We are a group of public technical colleges whose students build, wire and tune small racing quadcopters flown by video.
We need the quadcopter frame as a kit, without motors, flight electronics, camera or battery, and will buy it by open tender.

1. 500 kits a year, in a bench grade that is built and run in class but never flown. Flight-grade structure, called off separately, must exchange with it one for one.
2. Price: at most 60 euros per bench kit, tooling included.
3. Motors: 207 mm between diagonally opposite axes, 22 mm class, M3 screws on a 16 by 19 mm cross, 10 N thrust each. Propellers of 127 mm must turn free.
4. At most 150 g, and within 200 mm wide, 210 mm long and 55 mm high without propellers.
5. Flight controller: 36 mm square, M3 on a 30.5 mm square. It must go in without unsoldering the battery wiring.
6. Battery: up to 200 g and 35 mm wide, 16.8 V when full, held by a 25 mm strap. It connects from behind through an XT60 plug with a 40 N push that must not reach soldered joints. Supply 30 A lasting and 60 A in bursts, including 1 A for control and video; four speed controllers share the rest.
7. Camera: 15 g, 26 mm square for 8 mm of depth, then tapering to a 14 mm lens. Two M2 holes lie on the diagonal of 19 by 20 mm in its back, with a cable socket in the upper left corner seen from behind. It tilts by hand from level to at least 60 degrees, stays put, and can be changed with its mount in place.
8. Shield the camera if the craft lands inverted. In flight grade the shield takes a 50 N knock.
9. Wiring and video transmitter are held by cable ties up to 3.6 mm wide.
10. Use is outdoors, in dust and damp grass. Hand tools, a soldering iron and hot air only.
11. The maker will have milling, turning, sheet cutting, printing and moulding to hand, with suppliers for finishing, circuit boards and fasteners.

The designer's answer:

**Fitting a body between four propellers**

The 207 mm diagonal leaves the stance free. On a square the motors would stand 207/√2 = 146.4 mm apart, and at about 35 degrees of tilt the camera's case would come within 0.2 mm of the propeller circles in plan. A wide stance of 165 mm would leave √(207² − 165²) = 125 mm lengthwise, less than one 127 mm propeller. So I took 155 mm across, which leaves √(207² − 155²) = 137 mm lengthwise, or 10 mm between propellers.

The upper structure has to stay outside the propeller circles in plan, because motor heights vary. This shapes the top plate: its flanks curve in behind the rear standoffs, and its front ends in two slim prongs. The rear standoffs stand 20.5 mm from the middle and clear the circles by 5.0 mm; at 23.5 mm they would clear them by only 2.6 mm. The prongs clear them by 3.3 mm.

**One plate for body and arms**

Bolted-on arms would let a student replace just the broken one. But four overlaps of 23 by 25 by 4 mm weigh about 14 g at 1.5 g/cm³, and eight steel screws with nuts add about 9 g. That is more than twice the room between my 139 g estimate and the 150 g limit. The arms are therefore one piece with the bottom plate, and a broken arm costs the plate.

With the craft's weight taken at the middle, two motors bend the 36.5 mm waist with 20 N × 68.6 mm. On a 4 mm plate that is 1,372/(36.5 × 4²/6) = 14 MPa. At a front arm's root, 10 N × 71 mm on 23.3 by 4 mm gives 11 MPa.

Stiffness sets the thickness. Taking 50 GPa for carbon-epoxy, a front arm's tip rises 0.19 mm; taking 7 GPa for phenolic, 1.4 mm. The rear arms are longer and bend somewhat more. A 3 mm plate would bend 2.4 times as far, or 3.3 mm in phenolic, so I keep 4 mm.

Each pad has four radial slots that take both pitches of the motor cross. Opposed notches on the arms and tail hold the cable ties, and a waisted tab behind the tail gives the transmitter another tie point. Each front pad also carries a horn that reaches 29 mm ahead of the motor axis.

**Two grades of sheet from one outline**

The price settles the sheet. At roughly 400 euros a square metre, 4 mm carbon-epoxy for a 184 by 184 mm blank costs about 14 euros, over a fifth of the kit's price. The bench kit therefore has phenolic laminate for all three plates. Plates that fly are cut from carbon-epoxy, with plies at 0, 90 and 45 degrees, to the same outlines. Phenolic plates must not fly, so they are left natural brown; in carbon grey they could be taken for flight grade.

A mould at some 15,000 euros would add 30 euros to each kit in the first year. Routing needs only a program and a cutter. In return, inside corners need a radius; the smallest is 1.2 mm.

**How tall the box must be**

The camera decides this. Its pivot is 13 mm above the bottom plate. The upper front edge of the camera's case lies 15 mm ahead of the pivot and 14 mm above it, so it swings on a radius of √(15² + 14²) = 20.5 mm and peaks at 33.5 mm. Standoffs of 30 mm would put the prongs in its way; 35 mm would leave that edge 1.5 mm.

The lens asks for more. At 71 degrees, prongs on 35 mm standoffs would cover only a lens that reaches about 17 mm from the camera's back. The standoffs are therefore 42 mm long, and the prongs' tops stand 45 mm above the bottom plate. A lens that reaches 24 mm rises to 13 + 8 × 0.326 + 31 × 0.946 = 44.9 mm, and the case's edge keeps 8.5 mm. With the battery pad, the frame takes 53 of the 55 mm allowed.

The prongs carry the roof forward on both sides of the lens, to take the ground before a level camera does when the craft lands inverted. A 50 N knock at a tip acts 25.7 mm from a section about 5.0 by 3 mm: 1,285/7.5 = 171 MPa. That is a load for carbon-epoxy, which bears some 400 MPa in bending, not for phenolic, which bears about 100.

The standoffs are 6 mm aluminium 6061-T6, turned and tapped M3 at both ends. Each weighs about 2.8 g, where steel would weigh 8.2 g. Four in steel would add 22 g.

**Tilting a 26 mm camera in 34 mm of room**

Slotted cheeks beside the camera are the obvious mount. With 2 mm sheet they make it 30 mm wide, and at the front of the level case the propeller circles are 33.9 mm apart. Cheeks would pass, but the brief puts the camera's screw holes behind. So I hold the camera by its back, on a 2 mm plate screwed to a small tilt block. An M3 screw carries the block between two aluminium posts.

Nylon washers on both sides of the block hold the angle. At ten times gravity, 15 g acting 15 mm from the pivot asks for 22 N·mm. With friction of 0.2 and a mean washer radius of 2.55 mm, that needs a clamp of 22/(2 × 0.2 × 2.55) = 22 N, which a lock nut gives easily. The posts' foot screws pass through 3.4 mm holes, so the posts can close onto the washers before they are tightened down.

Level, the camera plate stands on the bottom plate. At 71 degrees its rounded corner meets the right front standoff. There a driver reaches the lower camera screw through a hole in the bottom plate; with the camera level, a long driver reaches the upper one from behind.

**Getting 60 A in without straining a joint**

A loose plug on its leads is cheapest, but then every connection pulls on solder. Here a milled aluminium bracket shuts the XT60 housing in under the top plate's tail. A key on its floor enters the plug's grip recess and takes both push and pull. If the housing rides up by its 0.1 mm of play, 40 N bears on about 7 by 0.45 mm, or 13 MPa on nylon, which bears some 45 when damp. Two lugs stand 0.2 mm behind the plate's edge as a backstop if the plate's screw holes wear.

Two 12 AWG leads run in an S of 12.6 mm radius, with a 7 mm drop between its bends, to a 36 mm power board, which replaces a harness of spliced wires. At 60 A their 3.3 mm² of copper carries 18 A/mm², which suits bursts only. A 2 A fuse guards the supply to control and video.

The board sits on 3 mm spacers, because a carbon plate conducts. Sleeves cover the plug's solder cups for the same reason. The leads leave the board flat and rearward, so the flight controller drops onto its 6 mm pillars past them. The stack stands 1.7 mm behind centre, which lets a 9 mm nut driver pass the front standoffs.

**Building it and opening it again**

The leads are soldered first. The board stack goes onto the bottom plate, then the finished camera mount, the standoffs, the top plate, the plug in its bracket, and last the battery pad. Ten identical M3 by 10 screws hold standoffs and posts; every screw into aluminium gets thread lock. To fit a flight controller, the student takes off the bracket and the top plate, and the solder stays untouched. The battery strap passes through two long slots and bears on the plate between them.

Straight on the top plate, a battery over 61 mm long would lie on screw heads up to 2 mm high, and a cell could be pierced and burn. So it lies on a 2.5 mm pad, printed in nylon, which the strap's pull can't press down to the heads. Two pegs, 0.05 mm larger than their holes, hold the pad in the top plate. It is open around the front screws' heads and in its middle, which saves weight, and its upper edges are bevelled.

The aluminium is anodised and most screws are stainless, for damp grass.

**Check against the brief**

- Volume and grades: met; no piece needs its own mould, and both grades share their outlines.
- Price: not costed. Phenolic sheet, routing and the shared screw serve it. Parts, finishing and assembly have to be priced against the 60 euros before release.
- Motors: met; 207 mm diagonal, and 14 MPa at full thrust. Even tripled at a hole's edge, that is 42 of phenolic's 100 MPa.
- Propellers: met in plan; 3.3 mm clear of the frame at rest, and 3.0 mm clear of the camera's case at about 35 degrees of tilt, where it comes closest. Under full thrust a phenolic arm leans its motor inward, by about 1.5 × 1.4/71 × 25 = 0.7 mm at 25 mm up, which leaves 2.3 mm. Clearances are to be tested.
- Mass: 139 g estimated without the leads. These add about 4 g and carbon plates about 6 g, or 149 g in all, to be weighed. One gram of room on estimates doesn't show the 150 g kept; if it is passed, the bottom plate has to be lightened.
- Size: met; 184 by 184 by 53 mm, of 200 by 210 by 55 mm.
- Flight controller: met; the screws stand on its 30.5 mm square, and the 4.2 mm leads pass under it between 6 mm pillars.
- Battery: strap met; its slots are 33.5 mm long, with 36.6 mm between them for the battery. Centred on its pad, a battery up to 78 mm long ends short of the bracket screws' heads; a longer one passes only 0.5 mm above them, which is to be tested. Printed pegs can vary by more than their 0.05 mm of press, so the pad's hold in the top plate is to be tested too; if it gets lost, the battery lies on the screw heads again, so pegs that work loose have to give way to screws. The plug's housing passes its push to the frame; how firmly the contacts sit in it is to be tested. The plug is rated 30 A lasting and 60 A peak; heating of leads and board is to be tested.
- Camera: tilt met, 0 to 71 degrees. Its hold rests on an assumed friction and is to be tested. Changing it is to be tested, as the standoff leaves the upper screw's driver only 1 mm of radius.
- Shield: partly met. The prongs cover a lens that reaches up to 24 mm from the camera's back, but at 71 degrees by only 0.1 mm, which tolerances can use up; at steep tilt a longer one is exposed. The brief doesn't give this length, so the buyer has to name it. For a longer lens, or a sure margin at 24 mm, a higher guard has to be worked out within the 55 mm, and the model doesn't have one. The lens's view past the prongs is to be tested, and so is the 50 N knock, on carbon plates.
- Ties: met; the notches are 4.4 mm wide, for ties of 3.6 mm.
- Hand tools: hex keys and a nut driver fit all screws and nuts; only the reach to the upper camera screw is open.
- Outdoor use: to be tested, once the power board's bare joints have a protective lacquer, which isn't in the model yet.

The weak spots come from the narrow body. Only 1.4 mm of sheet lies outside the front stack holes, and 1.1 mm outside the rear bracket screws; if these edges crack in the tests, the plates have to be widened there. A bent propeller can touch the frame and throw splinters. The kit has no guard against them, so its instructions must demand a screen and eye protection.

design.py (build123d, millimetres) builds the pieces and their assembly, and ends with product, the parts list, where each made piece names the folder of its shop programs. Its other words: bodies: what moves as one, the first standing still; joins: how the copies of a body hold; joints: a tree, each at 0 in the pose drawn; holds_by: the pair that keeps a setting, or hand, or load; stops: copies that meet at the end of a range; cables: drawn only; order: each copy with the way it comes from, and how far; show: about six seconds of the product at work; hosted: borne by the machine named in part_of; part_of: the larger machine; yearly: how many are made in a year; spec: the ratings, loads, sizes and flows of such a product; tools: tool points with their payload.

FILE: design.py
"""FPV racing quadcopter frame, 207 mm class, sold without motors. x right, y forward, z up."""

from math import acos, cos, degrees, radians, sin, sqrt, tan

from build123d import *


FLIGHT_SHEET = "3K carbon-epoxy sheet, plies at 0, 90 and 45 deg"  # plates that fly are cut from this
LAMINATE = "phenolic laminate"
ALLOY = "aluminium 6061-T6"

# Screws and nuts
M2, M25, M3 = 2, 2.5, 3
PITCH = {M2: 0.4, M25: 0.45, M3: 0.5}
TAP_DRILL = {M2: 1.6, M25: 2.05, M3: 2.5}
CLEARANCE = {M2: 2.2, M25: 2.9, M3: 3.2}
HEX_KEY, SOCKET_DEPTH = {M2: 1.5, M25: 1.5, M3: 2}, 1.1
DRILL_POINT = 140
LEAD_IN = 0.3
BUTTON_D, BUTTON_H, BUTTON_RIM, BUTTON_CROWN_D = 5.7, 1.65, 0.25, 2.6  # ISO 7380, M3
CAP_D, CAP_H = 3.8, 2  # ISO 4762, M2
SUNK_D = 5.6  # ISO 10642, M2.5
NUT_AF, NUT_HEX_H, NUT_COLLAR_D, NUT_H = 5.5, 2.4, 5.2, 4  # ISO 10511, M3
FRAME_SCREW_L, STACK_SCREW_L, PIVOT_SCREW_L = 10, 30, 25
BRACKET_SCREW_L, PLATE_SCREW_L, CAMERA_SCREW_L = 10, 6, 6

# Bottom plate
BOTTOM_T = 4
WHEELBASE = 207
STANCE = 155  # between left and right motor axes; wider than square, so that the propellers clear the camera
MOTOR_X, MOTOR_Y = STANCE / 2, sqrt(WHEELBASE ** 2 - STANCE ** 2) / 2
PAD_R = 14.25
SHAFT_HOLE_D = 7.5
MOTOR_SLOT_W, MOTOR_CROSS = 3.2, (16, 19)  # M3 on the 16 x 19 cross of 22 mm motors
FRONT_CROSS_TURN, REAR_CROSS_TURN = -20, 10
WAIST = 18.25
WAIST_R = 10
FRONT_ARM_ANGLE, FRONT_ARM_W, FRONT_NOTCH_AT = 24, 23.3, 44.3
REAR_ARM_ANGLE, REAR_ARM_TAPER, REAR_ARM_INSET, REAR_NOTCH_AT = -35, 3.5, 7, 45
FRONT_NECK_R, REAR_NECK_R = 10, 15
HORN_REACH, HORN_TIP_R, HORN_ROOT_R = 29, 2, 7
HORN_TIP_X, HORN_ROOT_ANGLE = (0, 7), (105, 29)  # inner and outer side, about the motor axis
NOSE_Y, NOSE_HALF, NOSE_ROOT, NOSE_R, NOSE_ROOT_R = 65, 10.5, 15.7, 3.5, 5
TAIL_HALF, TAIL_ROOT_R, TAIL_NOTCH_Y = 12, 5, -57.3
TAIL_END_Y, TAIL_STEP_Y = -77.2, -79
TAB_W, TAB_END_Y, TAB_NOTCH_DEPTH = 11, -86.2, 1.6
NOTCH_W, NOTCH_DEPTH, NOTCH_R = 4.4, 1.9, 1.2  # for cable ties
EDGE_R = 0.6

# Standoffs
STANDOFF_D, STANDOFF_L = 6, 42  # the prongs' tops stand above a lens that reaches 24 from the camera's back
STANDOFF_THREAD, STANDOFF_DRILL = 8, 10
FRONT_POST, REAR_POST = (13.5, 21), (20.5, -25.5)

# Top plate
TOP_T = 3
TOP_HALF, SHOULDER_Y, SHOULDER_R, EAR_R, EAR_BLEND_R = 23.2, 19.7, 3, 3.9, 6
FLANK_ANGLE, FLANK_MID, TOP_TAIL_HALF, TOP_TAIL_Y = -32, (15.6, -42.5), 9.4, -60  # the flank leaves the ear at this angle
BROW_HALF, BROW_Y, BROW_R = 18.3, 30, 2
PRONG_KNEE_Y, PRONG_KNEE_R, PRONG_TIP_Y, PRONG_TIP_R = 38, 8, 57.7, 1.3
PRONG_OUTSIDE = ((13.5, 48), 10.7)  # middle of the curve, and x at the tip
PRONG_INSIDE = (8, (10, 45), 14)  # x at the tip, middle of the curve, x at the root
STRAP_SLOT_X, STRAP_SLOT_W, STRAP_SLOT_L = 19.9, 3.2, 33.5
PEG_X, PEG_HOLE_D, PEG_D, PEG_L = 5.5, 3, 3.05, 2.5  # the battery pad's pegs, pressed in between the front screws

# Battery pad; it lies between the strap slots and stands higher than the screw heads
BATTERY_PAD_W, BATTERY_PAD_L, BATTERY_PAD_T, BATTERY_PAD_R = 32, 64, 2.5, 2
BATTERY_PAD_Y, BATTERY_PAD_WINDOW = -4, (22, 36)
HEAD_ROOM = 7.5  # square openings around the front screws' heads

# XT60 plug (Amass XT60-M); y runs from its mouth to the solder cups
XT60_W, XT60_H, XT60_L, XT60_WALL, XT60_DEPTH = 15.6, 8, 16, 0.8, 8
XT60_BEVEL, XT60_R = (3, 2.7), 1
XT60_PITCH, XT60_PIN_D, XT60_PIN_SET = 7.2, 3.5, 1.5
XT60_PIN_WALL, XT60_PIN_SLIT = 0.7, 0.4
XT60_CUP_D, XT60_CUP_L, XT60_CUP_WALL = 4.4, 4.5, 0.4
GRIP_W, GRIP_L, GRIP_DEPTH, GRIP_Y = 9, 4.5, 0.6, 12  # recess in both broad faces
SLEEVE_D, SLEEVE_L = 5.2, 6.5  # heat-shrink over each cup and its lead, as carbon conducts
PLUG_MOUTH_Y = -61.7

# Plug bracket; its origin lies under the top plate's rear edge
BRACKET_SCREW_X, BRACKET_SCREW_YS = 9.8, (9, 15)
BOSS_R, BOSS_GROOVE_R, BRACKET_TAPER = 2.2, 1.6, 15
LUG_L, LUG_PLAY = 1.7, 0.2
PLUG_PLAY = 0.1
BRACKET_FLOOR, BRACKET_FLAT_HALF = 1.2, 8.2
KEY_H, KEY_R = 0.55, 0.8  # holds the plug by its grip recess
CHANNEL_W, CHANNEL_H = XT60_W + 2 * PLUG_PLAY, XT60_H + PLUG_PLAY
BRACKET_H = CHANNEL_H + BRACKET_FLOOR
KEY_W, KEY_L = GRIP_W - 4 * PLUG_PLAY, GRIP_L - 2 * PLUG_PLAY
KEY_Y = PLUG_MOUTH_Y + GRIP_Y - TOP_TAIL_Y

# Board stack: the 30.5 mm square of 36 mm flight boards
STACK_PITCH, STACK_Y = 30.5, -1.7  # set back so that a nut driver of 9 outside passes the front standoffs
BOARD_W, BOARD_T, BOARD_R = 36, 1.6, 2.75
SPACER_D, SPACER_H = 6, 3
PILLAR_H = 6
STACK_NUT_DROP = 4.5  # from the screw's tip to the nut's seat; the nuts wait there for the pilot's flight controller
LEAD_D, LEAD_CORE_D = 4.2, 2.3  # 12 AWG battery leads
LEAD_BEND_R = 3 * LEAD_D
LEAD_DROP = 7  # straight between the two bends
LEAD_X, LEAD_Y, LEAD_PAD = 6, -14.1, (7, 6.6)  # the leads lie flat on two pads at the board's rear edge
PAD_HOLE_D, PAD_HOLE_PITCH = 1.2, 2.2  # plated holes anchor these pads and lead to the planes

# Camera mount, for a 26 mm FPV camera of the HS1177 pattern: its case is square, with R2.5 corners, for up to 8 mm from the plate,
# then tapers to a lock ring of 17 at 15 mm, and its lens of 14 rises between the prongs. It clears frame and propellers at every tilt.
PIVOT_Y, PIVOT_H, PIVOT_HOLE_D = 34.5, 13, 3.15  # close behind the plate, so that the case swings under the prongs
TILT, TILT_MAX = 45, 71
LUG_R, LUG_NECK_R = 4, 2.5  # the posts' eyes; their square stems let the lower camera screw's head pass
CAMERA_POST_T, CAMERA_POST_THREAD, CAMERA_POST_DRILL = 5, 7, 8.5
CAMERA_POST_HOLE_D = 3.4  # the posts float until the pivot has drawn them onto the washers
WASHER_D, WASHER_T = 7, 0.5
BLOCK_W, BLOCK_H, BLOCK_L, BLOCK_MITRE = 5, 9, 17, 10  # a length of flat bar, its lower end mitred
BLOCK_FACE = BLOCK_H - LUG_R  # from the pivot to the camera plate
BLOCK_THREAD, BLOCK_DRILL = 4.8, 5.8
CAMERA_POST_X = BLOCK_W / 2 + WASHER_T + CAMERA_POST_T / 2
MOUNT_HALF = CAMERA_POST_X + CAMERA_POST_T / 2
CAMERA_PLATE_W, CAMERA_PLATE_L, CAMERA_PLATE_T, CAMERA_PLATE_R = 27, 28, 2, 4
CAMERA_PLATE_RISE = CAMERA_PLATE_L / 2 - PIVOT_H  # level, the plate stands on the bottom plate
PLATE_SCREW_PITCH = 10
CAMERA_SCREW = (9.5, 10)  # two of the M2 screws in the camera's back
PLUG_CUT_X, PLUG_CUT_Y = 3.2, 7
STOP_CORNER_R = 5.7  # this corner meets the standoff at full tilt, before the camera's case does
ACCESS_HOLE_D = 4.5  # at full tilt a driver reaches the lower camera screw through the bottom plate
ACCESS_Y = PIVOT_Y + (CAMERA_SCREW[1] - CAMERA_PLATE_RISE) / sin(radians(TILT_MAX)) - (PIVOT_H + BOTTOM_T / 2) / tan(radians(TILT_MAX))

# Heights
BOTTOM_Z = BUTTON_H
DECK_Z = BOTTOM_Z + BOTTOM_T
TOP_Z = DECK_Z + STANDOFF_L
ROOF_Z = TOP_Z + TOP_T
BOARD_Z = DECK_Z + SPACER_H
PIVOT_Z = DECK_Z + PIVOT_H
PLUG_Z = TOP_Z - CHANNEL_H + XT60_H / 2

# Hole patterns
SIDES = (-1, 1)
POSTS = [(side * x, y) for x, y in (FRONT_POST, REAR_POST) for side in SIDES]
BOARD_HOLES = [(x * STACK_PITCH / 2, y * STACK_PITCH / 2) for y in SIDES for x in SIDES]
STACK = [(x, STACK_Y + y) for x, y in BOARD_HOLES]
CAMERA_POSTS = [(side * CAMERA_POST_X, PIVOT_Y) for side in SIDES]
ACCESS_HOLE = (-CAMERA_SCREW[0], ACCESS_Y)
PAD_HOLES = [(x * PAD_HOLE_PITCH, y * PAD_HOLE_PITCH) for x in (-1, 0, 1) for y in (-1, 0, 1)]
BRACKET_HOLES = [(side * BRACKET_SCREW_X, y) for y in BRACKET_SCREW_YS for side in SIDES]
BRACKET_SCREWS = [(x, TOP_TAIL_Y + y) for x, y in BRACKET_HOLES]
PEGS = [(side * PEG_X, FRONT_POST[1]) for side in SIDES]
PADS = [(side * MOTOR_X, y, side * turn) for y, turn in ((MOTOR_Y, FRONT_CROSS_TURN), (-MOTOR_Y, REAR_CROSS_TURN)) for side in SIDES]
PLATE_SCREWS = [(0, side * PLATE_SCREW_PITCH / 2) for side in SIDES]
CAMERA_SCREWS = [(-side * CAMERA_SCREW[0], side * CAMERA_SCREW[1]) for side in SIDES]

ON_BASE = (Align.CENTER, Align.CENTER, Align.MIN)
HANGING = (Align.CENTER, Align.CENTER, Align.MAX)


def round_corner(sketch, near, radius):
    """Rounds the corner of a sketch that lies nearest to a point."""
    fillet(sketch.vertices().sort_by_distance(Vector(near))[0], radius)


def heading(angle):
    return Vector(cos(radians(angle)), sin(radians(angle)))


def at_x(point, angle, x):
    """Where the line through a point, at an angle, reaches x."""
    return Vector(x, point.Y + (x - point.X) * tan(radians(angle)))


def tie_notch(depth=NOTCH_DEPTH):
    """A notch for a cable tie, to be centred on an edge that runs along its x."""
    with BuildSketch(mode=Mode.PRIVATE) as notch:
        RectangleRounded(NOTCH_W, 2 * depth, NOTCH_R)
    return notch.sketch


def tapped_hole(size, thread, drill):
    """The room of a blind tapped hole, from z = 0 downward."""
    pilot = TAP_DRILL[size] / 2
    point = pilot / tan(radians(DRILL_POINT / 2))
    with BuildPart(mode=Mode.PRIVATE) as hole:
        with BuildSketch(Plane.XZ):
            Polygon((0, 0), (0, -drill - point), (pilot, -drill), (pilot, -thread), (size / 2, -thread),
                    (size / 2, -LEAD_IN), (size / 2 + LEAD_IN, 0), align=None)
        revolve(axis=Axis.Z)
    return hole.part


def make_bottom_plate():
    front, rear = Vector(MOTOR_X, MOTOR_Y), Vector(MOTOR_X, -MOTOR_Y)
    front_back_edge = front + heading(FRONT_ARM_ANGLE - 90) * PAD_R
    front_lead_edge = front_back_edge + heading(FRONT_ARM_ANGLE + 90) * FRONT_ARM_W
    rear_lead_edge = rear + heading(REAR_ARM_ANGLE + 90) * PAD_R
    rear_back_angle = REAR_ARM_ANGLE + REAR_ARM_TAPER
    rear_back_edge = rear + heading(rear_back_angle - 90) * REAR_ARM_INSET
    nose_root = at_x(front_lead_edge, FRONT_ARM_ANGLE, NOSE_ROOT)
    front_waist = at_x(front_back_edge, FRONT_ARM_ANGLE, WAIST)
    rear_waist = at_x(rear_lead_edge, REAR_ARM_ANGLE, WAIST)
    tail_root = at_x(rear_back_edge, rear_back_angle, TAIL_HALF)
    horn_roots = [front + heading(angle) * PAD_R for angle in HORN_ROOT_ANGLE]
    horn_tips = [front + Vector(x, HORN_REACH) for x in HORN_TIP_X]
    tab_x = TAB_W - TAIL_HALF
    with BuildPart() as plate:
        with BuildSketch() as plan:
            # Right half: nose, front arm, waist, rear arm, tail
            Polygon((0, TAIL_END_Y), (TAIL_HALF, TAIL_END_Y), tail_root, rear_back_edge, rear_lead_edge, rear_waist,
                    front_waist, front_back_edge, front_lead_edge, nose_root, (NOSE_HALF, NOSE_Y), (0, NOSE_Y), align=None)
            with Locations(front, rear):
                Circle(PAD_R)
            Polygon(front, horn_roots[1], horn_tips[1], horn_tips[0], horn_roots[0], align=None)
            for corner, radius in (((NOSE_HALF, NOSE_Y), NOSE_R), (nose_root, NOSE_ROOT_R), (front_waist, WAIST_R),
                                   (rear_waist, WAIST_R), (tail_root, TAIL_ROOT_R)):
                round_corner(plan, corner, radius)
            round_corner(plan, front_lead_edge - heading(FRONT_ARM_ANGLE) * PAD_R, FRONT_NECK_R)
            round_corner(plan, rear_back_edge - heading(rear_back_angle) * PAD_R, REAR_NECK_R)
            for root, tip in zip(horn_roots, horn_tips):
                round_corner(plan, root, HORN_ROOT_R)
                round_corner(plan, tip, HORN_TIP_R)
            # Tie notches, in opposed pairs
            for edge, angle, back in ((front_lead_edge, FRONT_ARM_ANGLE, FRONT_NOTCH_AT), (front_back_edge, FRONT_ARM_ANGLE, FRONT_NOTCH_AT),
                                      (rear_lead_edge, REAR_ARM_ANGLE, REAR_NOTCH_AT), (rear_back_edge, rear_back_angle, REAR_NOTCH_AT)):
                with Locations(edge - heading(angle) * back):
                    add(tie_notch(), rotation=angle, mode=Mode.SUBTRACT)
            with Locations((TAIL_HALF, TAIL_NOTCH_Y)):
                add(tie_notch(), rotation=90, mode=Mode.SUBTRACT)
            mirror(about=Plane.YZ)
            # Stepped tail end, with a waisted tab for a cable tie
            neck_x = tab_x - TAB_NOTCH_DEPTH
            neck_end = TAIL_STEP_Y - NOTCH_W
            Polygon((-TAIL_HALF, TAIL_END_Y), (-TAIL_HALF, TAB_END_Y), (tab_x, TAB_END_Y), (tab_x, neck_end), (neck_x, neck_end),
                    (neck_x, TAIL_STEP_Y), (TAIL_HALF, TAIL_END_Y), align=None)
            with Locations((-TAIL_HALF, TAIL_STEP_Y - NOTCH_W / 2)):
                add(tie_notch(TAB_NOTCH_DEPTH), rotation=90, mode=Mode.SUBTRACT)
            for corner in ((neck_x, neck_end), (neck_x, TAIL_STEP_Y)):
                round_corner(plan, corner, NOTCH_R)
            for corner in ((-TAIL_HALF, TAB_END_Y), (tab_x, TAB_END_Y), (TAIL_HALF, TAIL_END_Y)):
                round_corner(plan, corner, EDGE_R)
            # Motor seats
            for x, y, turn in PADS:
                with Locations((x, y)):
                    Circle(SHAFT_HOLE_D / 2, mode=Mode.SUBTRACT)
                    with PolarLocations(sum(MOTOR_CROSS) / 4, 4, start_angle=turn):
                        SlotCenterToCenter((MOTOR_CROSS[1] - MOTOR_CROSS[0]) / 2, MOTOR_SLOT_W, mode=Mode.SUBTRACT)
        extrude(amount=BOTTOM_T)
        with Locations(*POSTS, *STACK):
            Hole(CLEARANCE[M3] / 2)
        with Locations(*CAMERA_POSTS):
            Hole(CAMERA_POST_HOLE_D / 2)
        with Locations(ACCESS_HOLE):
            Hole(ACCESS_HOLE_D / 2)
    return plate.part


def make_top_plate():
    ear = Vector(REAR_POST)
    ear_end = ear + heading(FLANK_ANGLE) * EAR_R
    ear_start = Vector(TOP_HALF, ear.Y + sqrt(EAR_R ** 2 - (TOP_HALF - ear.X) ** 2))
    knee = (BROW_HALF, PRONG_KNEE_Y)
    outer_tip, inner_tip, inner_root = (PRONG_OUTSIDE[1], PRONG_TIP_Y), (PRONG_INSIDE[0], PRONG_TIP_Y), (PRONG_INSIDE[2], BROW_Y)
    with BuildPart() as plate:
        with BuildSketch() as plan:
            with BuildLine():
                Polyline(inner_root, (0, BROW_Y), (0, TOP_TAIL_Y), (TOP_TAIL_HALF, TOP_TAIL_Y))
                ThreePointArc((TOP_TAIL_HALF, TOP_TAIL_Y), FLANK_MID, ear_end)
                ThreePointArc(ear_end, ear + Vector(EAR_R, 0), ear_start)
                Polyline(ear_start, (TOP_HALF, SHOULDER_Y), (BROW_HALF, SHOULDER_Y), knee)
                ThreePointArc(knee, PRONG_OUTSIDE[0], outer_tip)
                Line(outer_tip, inner_tip)
                ThreePointArc(inner_tip, PRONG_INSIDE[1], inner_root)
            make_face()
            for corner, radius in ((ear_start, EAR_BLEND_R), ((TOP_HALF, SHOULDER_Y), SHOULDER_R), ((BROW_HALF, SHOULDER_Y), NOTCH_R),
                                   (knee, PRONG_KNEE_R), (outer_tip, PRONG_TIP_R), (inner_tip, PRONG_TIP_R), (inner_root, BROW_R)):
                round_corner(plan, corner, radius)
            with Locations((STRAP_SLOT_X, 0)):
                SlotOverall(STRAP_SLOT_L, STRAP_SLOT_W, rotation=90, mode=Mode.SUBTRACT)
            mirror(about=Plane.YZ)
        extrude(amount=TOP_T)
        with Locations(*POSTS):
            Hole(CLEARANCE[M3] / 2)
        with Locations(*PEGS):
            Hole(PEG_HOLE_D / 2)
        with Locations(*BRACKET_SCREWS):
            Hole(CLEARANCE[M2] / 2)
    return plate.part


def make_battery_pad():
    """A frame for the battery to lie on, open around the front screws' heads; its pegs go into the top plate."""
    with BuildPart() as pad:
        with BuildSketch():
            with Locations((0, BATTERY_PAD_Y)):
                RectangleRounded(BATTERY_PAD_W, BATTERY_PAD_L, BATTERY_PAD_R)
                RectangleRounded(*BATTERY_PAD_WINDOW, BATTERY_PAD_R, mode=Mode.SUBTRACT)
            with Locations(*POSTS[:2]):
                RectangleRounded(HEAD_ROOM, HEAD_ROOM, NOTCH_R, mode=Mode.SUBTRACT)
        extrude(amount=BATTERY_PAD_T)
        chamfer(pad.edges().group_by(Axis.Z)[-1], EDGE_R)
        with Locations(*PEGS):
            Cylinder(PEG_D / 2, PEG_L, align=HANGING)
    return pad.part


def make_camera_plate():
    half_w, half_l = CAMERA_PLATE_W / 2, CAMERA_PLATE_L / 2
    with BuildPart() as plate:
        with BuildSketch() as plan:
            Rectangle(CAMERA_PLATE_W, CAMERA_PLATE_L)
            with Locations((PLUG_CUT_X, PLUG_CUT_Y)):
                Rectangle(half_w, half_l, align=Align.MIN, mode=Mode.SUBTRACT)
            round_corner(plan, (-half_w, half_l), STOP_CORNER_R)
            for side in SIDES:
                round_corner(plan, (side * half_w, -half_l), CAMERA_PLATE_R)
            round_corner(plan, (PLUG_CUT_X, PLUG_CUT_Y), NOTCH_R)
            for corner in ((PLUG_CUT_X, half_l), (half_w, PLUG_CUT_Y)):
                round_corner(plan, corner, EDGE_R)
        extrude(amount=CAMERA_PLATE_T)
        with Locations(Plane.XY.offset(CAMERA_PLATE_T)):
            with Locations(*PLATE_SCREWS):
                CounterSinkHole(CLEARANCE[M25] / 2, SUNK_D / 2, counter_sink_angle=90)
            with Locations(*CAMERA_SCREWS):
                Hole(CLEARANCE[M2] / 2)
    return plate.part


def make_standoff():
    with BuildPart() as standoff:
        Cylinder(STANDOFF_D / 2, STANDOFF_L, align=ON_BASE)
        chamfer(standoff.edges().filter_by(GeomType.CIRCLE), LEAD_IN)
        with Locations(Location((0, 0, STANDOFF_L)), Location((0, 0, 0), (180, 0, 0))):
            add(tapped_hole(M3, STANDOFF_THREAD, STANDOFF_DRILL), mode=Mode.SUBTRACT)
    return standoff.part


def bracket_plan():
    """The plug bracket seen from above: two screw bosses a side, and flanks that follow the top plate's tail."""
    rear_boss, front_boss = (Vector(BRACKET_SCREW_X, y) for y in BRACKET_SCREW_YS)
    with BuildSketch(mode=Mode.PRIVATE) as plan:
        Polygon((0, -LUG_L), (TOP_TAIL_HALF, -LUG_L), (TOP_TAIL_HALF, 0), rear_boss + heading(-BRACKET_TAPER) * BOSS_R, rear_boss,
                front_boss + Vector(0, BOSS_R), (0, front_boss.Y + BOSS_R), align=None)
        with Locations(rear_boss, front_boss):
            Circle(BOSS_R)
        pitch = front_boss.Y - rear_boss.Y
        groove = (rear_boss + front_boss) / 2 + Vector(sqrt((BOSS_R + BOSS_GROOVE_R) ** 2 - pitch ** 2 / 4), 0)
        Polygon(rear_boss, groove, front_boss, align=None)
        with Locations(groove):
            Circle(BOSS_GROOVE_R, mode=Mode.SUBTRACT)
        round_corner(plan, (TOP_TAIL_HALF, 0), EAR_BLEND_R)
        mirror(about=Plane.YZ)
    return plan.sketch


def make_plug_bracket():
    reach = 2 * BRACKET_SCREW_YS[1]
    with BuildPart() as bracket:
        with BuildSketch(Plane.XY.offset(-BRACKET_H)):
            add(bracket_plan())
        extrude(amount=BRACKET_H + TOP_T)
        # Seat for the top plate; two lugs stay behind its edge
        with Locations((0, -LUG_PLAY, 0)):
            Box(reach, reach, TOP_T, align=(Align.CENTER, Align.MIN, Align.MIN), mode=Mode.SUBTRACT)
        # Channel for the XT60 housing, and the bevels underneath
        with BuildSketch(Plane.XZ):
            with Locations((0, -CHANNEL_H)):
                Rectangle(CHANNEL_W, CHANNEL_H + TOP_T, align=(Align.CENTER, Align.MIN))
            Polygon((BRACKET_FLAT_HALF, -BRACKET_H), (BRACKET_FLAT_HALF + BRACKET_H, -BRACKET_H), (BRACKET_FLAT_HALF + BRACKET_H, 0), align=None)
            mirror(about=Plane.YZ)
        extrude(amount=reach, both=True, mode=Mode.SUBTRACT)
        with BuildSketch(Plane.XY.offset(-CHANNEL_H)):
            with Locations((0, KEY_Y)):
                RectangleRounded(KEY_W, KEY_L, KEY_R)
        extrude(amount=KEY_H)
        with Locations(*BRACKET_HOLES):
            Hole(M2 / 2)
    return bracket.part


def post_profile():
    """A camera post seen along the pivot, which is its origin."""
    with BuildSketch(mode=Mode.PRIVATE) as profile:
        Rectangle(CAMERA_POST_T, PIVOT_H, align=(Align.CENTER, Align.MAX))
        Circle(LUG_R)
        for side in SIDES:
            round_corner(profile, (side * CAMERA_POST_T / 2, -LUG_R), LUG_NECK_R)
    return profile.sketch


def make_camera_post():
    with BuildPart() as post:
        with BuildSketch(Plane.YZ):
            add(post_profile())
            Circle(PIVOT_HOLE_D / 2, mode=Mode.SUBTRACT)
        extrude(amount=CAMERA_POST_T / 2, both=True)
        chamfer(post.edges().filter_by(lambda edge: edge.is_closed), LEAD_IN)
        with Locations(Location((0, 0, -PIVOT_H), (180, 0, 0))):
            add(tapped_hole(M3, CAMERA_POST_THREAD, CAMERA_POST_DRILL), mode=Mode.SUBTRACT)
    return post.part


def make_tilt_block():
    """x is the pivot, y runs up the camera plate, which lies on the face toward +z."""
    low, high = CAMERA_PLATE_RISE - BLOCK_L / 2, CAMERA_PLATE_RISE + BLOCK_L / 2
    heel = low + BLOCK_H * tan(radians(BLOCK_MITRE))
    with BuildPart() as block:
        with BuildSketch(Plane.YZ):
            Polygon((heel, -LUG_R), (high, -LUG_R), (high, BLOCK_FACE), (low, BLOCK_FACE), align=None)
        extrude(amount=BLOCK_W / 2, both=True)
        with Locations(Plane.YZ.offset(BLOCK_W / 2)):
            CounterSinkHole(PIVOT_HOLE_D / 2, PIVOT_HOLE_D / 2 + LEAD_IN, counter_sink_angle=90)
        with Locations(*[(x, CAMERA_PLATE_RISE + y, BLOCK_FACE) for x, y in PLATE_SCREWS]):
            add(tapped_hole(M25, BLOCK_THREAD, BLOCK_DRILL), mode=Mode.SUBTRACT)
    return block.part


def make_power_board():
    with BuildPart() as board:
        with BuildSketch():
            RectangleRounded(BOARD_W, BOARD_W, BOARD_R)
        extrude(amount=BOARD_T)
        with Locations(*BOARD_HOLES):
            Hole(CLEARANCE[M3] / 2)
        with Locations(*[(side * LEAD_X, LEAD_Y) for side in SIDES]):
            with Locations(*PAD_HOLES):
                Hole(PAD_HOLE_D / 2)
    return board.part


def make_plug_housing():
    x, z = XT60_W / 2, XT60_H / 2
    bevel_x, bevel_z = XT60_BEVEL
    with BuildPart() as housing:
        with BuildSketch(Plane.XZ) as section:
            Polygon((x, -z), (x, z), (bevel_x - x, z), (-x, z - bevel_z), (-x, bevel_z - z), (bevel_x - x, -z), align=None)
            fillet(section.vertices(), XT60_R)
        extrude(amount=-XT60_L)
        with BuildSketch(Plane.XZ):
            offset(section.sketch_local, -XT60_WALL)
        extrude(amount=-XT60_DEPTH, mode=Mode.SUBTRACT)
        with Locations(*[(0, GRIP_Y, side * z) for side in SIDES]):
            Box(GRIP_W, GRIP_L, 2 * GRIP_DEPTH, mode=Mode.SUBTRACT)
        with Locations(Plane.XZ):
            with GridLocations(XT60_PITCH, 0, 2, 1):
                Hole(XT60_PIN_D / 2)
    return housing.part


def make_plug_contact():
    """A split pin with its solder cup; z runs from the housing's mouth to the cup."""
    pin, cup, end = XT60_PIN_D / 2, XT60_CUP_D / 2, XT60_L + XT60_CUP_L
    wall = XT60_PIN_WALL
    with BuildPart() as contact:
        with BuildSketch(Plane.XZ):
            Polygon((0, XT60_DEPTH), (pin - wall, XT60_DEPTH), (pin - wall, XT60_PIN_SET), (pin - LEAD_IN, XT60_PIN_SET),
                    (pin, XT60_PIN_SET + wall), (pin, XT60_L), (cup, XT60_L), (cup, end), (cup - XT60_CUP_WALL, end),
                    (cup - XT60_CUP_WALL, XT60_L + wall), (0, XT60_L + wall), align=None)
        revolve(axis=Axis.Z)
        for angle in (45, -45):
            Box(XT60_CUP_D, XT60_PIN_SLIT, XT60_DEPTH - wall, rotation=(0, 0, angle), align=ON_BASE, mode=Mode.SUBTRACT)
    return contact.part


def hex_socket(size):
    with BuildPart(mode=Mode.PRIVATE) as socket:
        with BuildSketch():
            RegularPolygon(HEX_KEY[size] / 2, 6, major_radius=False)
        extrude(amount=-SOCKET_DEPTH)
    return socket.part


def make_button_screw(length):
    rim, crown = BUTTON_RIM, BUTTON_CROWN_D / 2
    with BuildPart() as screw:
        with BuildSketch(Plane.XZ):
            with BuildLine():
                Polyline((crown, BUTTON_H), (0, BUTTON_H), (0, -length), (M3 / 2 - LEAD_IN, -length), (M3 / 2, LEAD_IN - length),
                         (M3 / 2, 0), (BUTTON_D / 2, 0), (BUTTON_D / 2, rim))
                RadiusArc((BUTTON_D / 2, rim), (crown, BUTTON_H), -M3)
            make_face()
        revolve(axis=Axis.Z)
        with Locations((0, 0, BUTTON_H)):
            add(hex_socket(M3), mode=Mode.SUBTRACT)
    return screw.part


def make_cap_screw(length):
    with BuildPart() as screw:
        Cylinder(CAP_D / 2, CAP_H, align=ON_BASE)
        Cylinder(M2 / 2, length, align=HANGING)
        ends = screw.edges().filter_by(GeomType.CIRCLE).sort_by(Axis.Z)
        chamfer([ends[0], ends[-1]], PITCH[M2] / 2)
        with Locations((0, 0, CAP_H)):
            add(hex_socket(M2), mode=Mode.SUBTRACT)
    return screw.part


def make_plate_screw():
    with BuildPart() as screw:
        Cone(M25 / 2, SUNK_D / 2, (SUNK_D - M25) / 2, align=HANGING)
        Cylinder(M25 / 2, PLATE_SCREW_L, align=HANGING)
        add(hex_socket(M25), mode=Mode.SUBTRACT)
    return screw.part


def make_lock_nut():
    with BuildPart() as nut:
        with BuildSketch():
            RegularPolygon(NUT_AF / 2, 6, major_radius=False, rotation=30)
        extrude(amount=NUT_HEX_H)
        Cylinder(NUT_COLLAR_D / 2, NUT_H, align=ON_BASE)
        fillet(nut.edges().sort_by(Axis.Z)[-1], EDGE_R)
        Hole(M3 / 2)
    return nut.part


def make_stack_pillar():
    with BuildPart() as pillar:
        with BuildSketch():
            RegularPolygon(NUT_AF / 2, 6, major_radius=False, rotation=30)
            Circle(M3 / 2, mode=Mode.SUBTRACT)
        extrude(amount=PILLAR_H)
    return pillar.part


def make_ring(diameter, height, bore=CLEARANCE[M3]):
    with BuildPart() as ring:
        Cylinder(diameter / 2, height, align=ON_BASE)
        Hole(bore / 2)
    return ring.part


# The tilting link: z is the camera's line of sight, y runs up the plate
SIGHT = Vector(0, cos(radians(TILT)), sin(radians(TILT)))
PIVOT = Vector(0, PIVOT_Y, PIVOT_Z)
TILTED = Plane(PIVOT, x_dir=(-1, 0, 0), z_dir=SIGHT).location
CAMERA_BACK = TILTED * Location((0, CAMERA_PLATE_RISE, BLOCK_FACE))
CAMERA_SEAT = CAMERA_BACK * Location((0, 0, CAMERA_PLATE_T))
FLIPPED = (180, 0, 0)

if __name__ == "__main__":
    standoff, contact, nut, pillar = make_standoff(), make_plug_contact(), make_lock_nut(), make_stack_pillar()
    frame_screw, stack_screw = make_button_screw(FRAME_SCREW_L), make_button_screw(STACK_SCREW_L)
    bracket_screw, camera_screw, plate_screw = make_cap_screw(BRACKET_SCREW_L), make_cap_screw(CAMERA_SCREW_L), make_plate_screw()
    spacer, washer, sleeve = make_ring(SPACER_D, SPACER_H), make_ring(WASHER_D, WASHER_T), make_ring(SLEEVE_D, SLEEVE_L, XT60_CUP_D)
    bottom_plate, top_plate, camera_plate = make_bottom_plate(), make_top_plate(), make_camera_plate()
    bracket, post, block, board = make_plug_bracket(), make_camera_post(), make_tilt_block(), make_power_board()
    housing, pivot_screw, battery_pad = make_plug_housing(), make_button_screw(PIVOT_SCREW_L), make_battery_pad()
    assembly = Compound(children=[
        Location((0, 0, BOTTOM_Z)) * bottom_plate,  # Bottom plate-1
        Location((0, 0, TOP_Z)) * top_plate,  # Top plate-1
        Location((0, 0, ROOF_Z)) * battery_pad,  # Battery pad-1
        *[Location((x, y, DECK_Z)) * standoff for x, y in POSTS],  # Standoff
        *[Location((x, y, BOTTOM_Z), FLIPPED) * frame_screw for x, y in POSTS + CAMERA_POSTS],  # Lower screw, thread lock
        *[Location((x, y, ROOF_Z)) * frame_screw for x, y in POSTS],  # Upper screw, thread lock
        Location((0, TOP_TAIL_Y, TOP_Z)) * bracket,  # Plug bracket-1
        *[Location((x, y, ROOF_Z)) * bracket_screw for x, y in BRACKET_SCREWS],  # Bracket screw, thread lock
        Location((0, PLUG_MOUTH_Y, PLUG_Z)) * housing,  # XT60 plug housing-1
        *[Location((side * XT60_PITCH / 2, PLUG_MOUTH_Y, PLUG_Z), (-90, 0, 0)) * contact for side in SIDES],  # XT60 plug contact
        *[Location((side * XT60_PITCH / 2, PLUG_MOUTH_Y + XT60_L, PLUG_Z), (-90, 0, 0)) * sleeve for side in SIDES],  # Lead sleeve
        *[Location((x, y, BOTTOM_Z), FLIPPED) * stack_screw for x, y in STACK],  # Stack screw
        *[Location((x, y, DECK_Z)) * spacer for x, y in STACK],  # Board spacer
        Location((0, STACK_Y, BOARD_Z)) * board,  # Power board-1
        *[Location((x, y, BOARD_Z + BOARD_T)) * pillar for x, y in STACK],  # Stack pillar
        *[Location((x, y, BOTTOM_Z + STACK_SCREW_L - STACK_NUT_DROP)) * nut for x, y in STACK],  # Stack nut
        *[Location((x, y, PIVOT_Z)) * post for x, y in CAMERA_POSTS],  # Camera post
        Location((-MOUNT_HALF, PIVOT_Y, PIVOT_Z), (0, -90, 0)) * pivot_screw,  # Pivot screw-1
        Location((MOUNT_HALF, PIVOT_Y, PIVOT_Z), (0, 90, 0)) * nut,  # Pivot nut-1
        *[Location((side * BLOCK_W / 2, PIVOT_Y, PIVOT_Z), (0, side * 90, 0)) * washer for side in SIDES],  # Friction washer
        TILTED * block,  # Tilt block-1
        CAMERA_BACK * camera_plate,  # Camera plate-1
        *[CAMERA_SEAT * Location((x, y, 0)) * plate_screw for x, y in PLATE_SCREWS],  # Plate screw, thread lock
        *[CAMERA_BACK * Location((x, y, 0), FLIPPED) * camera_screw for x, y in CAMERA_SCREWS],  # Camera screw
    ])


def copies(name, last, first=1):
    return [f"{name}-{n}" for n in range(first, last + 1)]


def step(put, way, travel):
    return {"put": put, "from": list(way), "travel": travel}


def battery_lead(side, colour):
    """A lead and its stripped end. An S of two arcs with a drop between takes it down behind the flight controller, and under that board's edge onto its pad."""
    forward = Vector(0, 1, 0)
    cup = Vector(side * XT60_PITCH / 2, PLUG_MOUTH_Y + XT60_L + XT60_CUP_L, PLUG_Z)
    sleeve_end = cup + forward * (SLEEVE_L - XT60_CUP_L)
    fall = Vector(side * LEAD_X, sleeve_end.Y, BOARD_Z + BOARD_T + LEAD_D / 2) - sleeve_end
    down = fall.normalized()
    landing = degrees(acos((fall.length - LEAD_DROP) / LEAD_BEND_R - 1))  # the slope at which the jacket reaches the board

    def on_arc(centre, way, slope):
        turn = heading(slope)
        return ["frame", list(centre + (forward * turn.Y - down * turn.X) * way * LEAD_BEND_R), list(forward * turn.X + down * turn.Y)]

    upper = sleeve_end + down * LEAD_BEND_R
    lower = upper + forward * 2 * LEAD_BEND_R + down * LEAD_DROP
    jacket = [["frame", list(cup), list(forward)], *[on_arc(upper, 1, slope) for slope in (0, 30, 60, 90)],
              *[on_arc(lower, -1, slope) for slope in (90, 65, 45, landing)]]
    return [{"d": LEAD_D, "finish": f"{colour} rubber", "through": jacket},  # the jacket is silicone
            {"d": LEAD_CORE_D, "finish": "tin", "through": [on_arc(lower, -1, slope) for slope in (landing, 0)]}]


UP, DOWN, RIGHT = (0, 0, 1), (0, 0, -1), (1, 0, 0)
BROWN, ANODISED = "#7a4b2a plastic", "black anodised"  # phenolic stays natural brown, so that nobody takes it for carbon
STAINLESS, BLACK_STEEL = "stainless steel", "black zinc flake steel"
THRUST = 10  # newtons from one motor at full power
XT60 = "XT60 plug, male, 30 A lasting, 60 A peak"

product = {
    "name": "FPV racing quadcopter frame, 207 mm",
    "yearly": 500,
    "part_of": "FPV racing quadcopter",
    "pieces": {
        "Bottom plate": {"folder": "bottom_plate", "material": LAMINATE, "finish": BROWN},
        "Top plate": {"folder": "top_plate", "material": LAMINATE, "finish": BROWN},
        "Camera plate": {"folder": "camera_plate", "material": LAMINATE, "finish": BROWN},
        "Battery pad": {"folder": "battery_pad", "material": "PA6", "finish": "black plastic"},
        "Standoff": {"folder": "standoff", "material": ALLOY, "finish": ANODISED},
        "Plug bracket": {"folder": "plug_bracket", "material": ALLOY, "finish": ANODISED},
        "Camera post": {"folder": "camera_post", "material": ALLOY, "finish": ANODISED},
        "Tilt block": {"folder": "tilt_block", "material": ALLOY, "finish": ANODISED},
        "Power board": {"folder": "power_board", "material": "FR4", "finish": "black plastic"},
        "XT60 plug housing": {"bought": XT60, "material": "PA6", "finish": "#f5a81c plastic", "grams": 1.2},
        "XT60 plug contact": {"bought": XT60, "material": "brass", "finish": "gold", "grams": 1.1},
        "Lead sleeve": {"bought": "heat-shrink tube 6.4 to 3.2, polyolefin, 6.5 long", "material": "LDPE", "finish": "black plastic", "grams": 0.04},
        "Lower screw, thread lock": {"bought": f"ISO7380 M3x{FRAME_SCREW_L}", "finish": STAINLESS},
        "Upper screw, thread lock": {"bought": f"ISO7380 M3x{FRAME_SCREW_L}", "finish": STAINLESS},
        "Stack screw": {"bought": f"ISO7380 M3x{STACK_SCREW_L}", "finish": STAINLESS},
        "Pivot screw": {"bought": f"ISO7380 M3x{PIVOT_SCREW_L}", "finish": STAINLESS},
        "Bracket screw, thread lock": {"bought": f"ISO4762 M2x{BRACKET_SCREW_L}", "finish": STAINLESS},
        "Camera screw": {"bought": f"ISO4762 M2x{CAMERA_SCREW_L}", "finish": STAINLESS, "hosted": True},  # lie loose in the plate until they go into the pilot's camera
        "Plate screw, thread lock": {"bought": f"ISO10642 M2.5x{PLATE_SCREW_L}", "finish": BLACK_STEEL},
        "Stack nut": {"bought": "ISO10511 M3", "finish": BLACK_STEEL},
        "Pivot nut": {"bought": "ISO10511 M3", "finish": BLACK_STEEL},
        "Friction washer": {"bought": "NYLON M3", "finish": "black plastic"},
        "Board spacer": {"bought": "round spacer M3 x 3, bore 3.2, outside 6, nylon", "material": "PA6", "finish": "black plastic", "grams": 0.07},
        "Stack pillar": {"bought": "hexagon standoff M3 x 6, female-female, 5.5 across flats, nylon", "material": "PA6", "finish": "black plastic", "grams": 0.13,
                         "threads": [{"male": False, "d": M3, "pitch": PITCH[M3], "from": [0, 0, 0], "to": [0, 0, PILLAR_H]}]},
    },
    "bodies": {
        "frame": ["Bottom plate-1"],
        "camera mount": ["Tilt block-1", "Camera plate-1", *copies("Plate screw, thread lock", 2), *copies("Camera screw", 2)],
    },
    "joins": [*[[f"Lead sleeve-{n}", f"XT60 plug contact-{n}", "press"] for n in (1, 2)],  # the sleeves are shrunk on with hot air
              ["Battery pad-1", "Top plate-1", "press"]],
    "joints": [{"name": "camera tilt", "type": "hinge", "on": "frame", "moves": "camera mount", "at": list(PIVOT), "axis": [1, 0, 0],
                "range": [-TILT, TILT_MAX - TILT], "holds_by": ["Friction washer-1", "Tilt block-1"]}],
    "stops": [{"joint": "camera tilt", "at": -TILT, "between": ["Camera plate-1", "Bottom plate-1"]},
              {"joint": "camera tilt", "at": TILT_MAX - TILT, "between": ["Camera plate-1", "Standoff-2"]}],
    "tools": [{"on": "Camera plate-1", "at": list(CAMERA_SEAT.position), "payload_kg": 0.015}],
    # One rail, VBAT: the pilot's 3 or 4 cell battery, 14.8 V (16.8 V full), 60 A in bursts of full throttle, through the XT60 plug and two 12 AWG leads
    # to J1 of the power board. J2 to J5 share it among the pilot's four speed controllers; each pair bears 20 A, and 30 A in bursts.
    # The leads leave J1 flat and rearward, so a 36 mm flight controller drops onto the pillars past them.
    # J6 feeds the flight controller and video gear, 1 A, behind a 2 A fuse.
    # The kit has no motor, sensor, switch or main fuse: pulling the battery from the plug cuts everything.
    "cables": [*battery_lead(-1, "black"), *battery_lead(1, "red")],
    "order": [
        {"put": ["Bottom plate-1"]},
        step(copies("Stack screw", 4), DOWN, 35),
        step(copies("Board spacer", 4), UP, 30),
        step(["Power board-1"], UP, 30),
        step(copies("Stack pillar", 4), UP, 25),
        step(copies("Stack nut", 4), UP, 10),
        {"group": "tilting link", "steps": [
            {"put": ["Tilt block-1"]},
            step(["Camera plate-1"], SIGHT, 10),
            step(copies("Plate screw, thread lock", 2), SIGHT, 10),
            step(copies("Camera screw", 2), -SIGHT, 10),
        ]},
        {"group": "camera mount", "steps": [
            {"put": ["Pivot screw-1"]},
            *[step([name], RIGHT, 35) for name in ("Camera post-1", "Friction washer-1", "@tilting link", "Friction washer-2", "Camera post-2", "Pivot nut-1")],
        ]},
        step(["@camera mount"], UP, 35),
        step(copies("Lower screw, thread lock", 6, first=5), DOWN, 15),
        step(copies("Standoff", 4), UP, 35),
        step(copies("Lower screw, thread lock", 4), DOWN, 15),
        step(["Top plate-1"], UP, 20),
        step(copies("Upper screw, thread lock", 4), UP, 15),
        # The leads are soldered to board and plug, and sleeved, before the board goes in; the plug hangs on them until here
        {"group": "plug", "steps": [
            {"put": ["XT60 plug housing-1", *copies("XT60 plug contact", 2)]},
            step(copies("Lead sleeve", 2), (0, 1, 0), 10),
            step(["Plug bracket-1"], DOWN, 15),
        ]},
        step(["@plug"], DOWN, 10),
        step(copies("Bracket screw, thread lock", 4), UP, 15),
        step(["Battery pad-1"], UP, 15),
    ],
    "show": [
        {"move": {"camera tilt": -TILT}, "seconds": 1.8},
        {"move": {"camera tilt": TILT_MAX - TILT}, "seconds": 2.7},
        {"move": {"camera tilt": 0}, "seconds": 1.5},
    ],
    "spec": {
        "grams": 139,
        "size": [184, 184, 53],
        "volts": 16.8,
        "mates": [["Bottom plate-1", f"holes {STACK_PITCH}"]],
        "loads": [
            *[{"on": "Bottom plate-1", "newtons": THRUST, "way": list(UP), "at": [x, y + PAD_R / 3, DECK_Z]} for x, y, turn in PADS],  # full thrust
            {"on": "Bottom plate-1", "newtons": 4 * THRUST, "way": list(DOWN), "at": [0, 0, BOTTOM_Z]},  # the craft's mass under that thrust, at one point
            {"on": "XT60 plug housing-1", "newtons": 40, "way": [0, 1, 0]},  # plugging in
        ],
    },
}
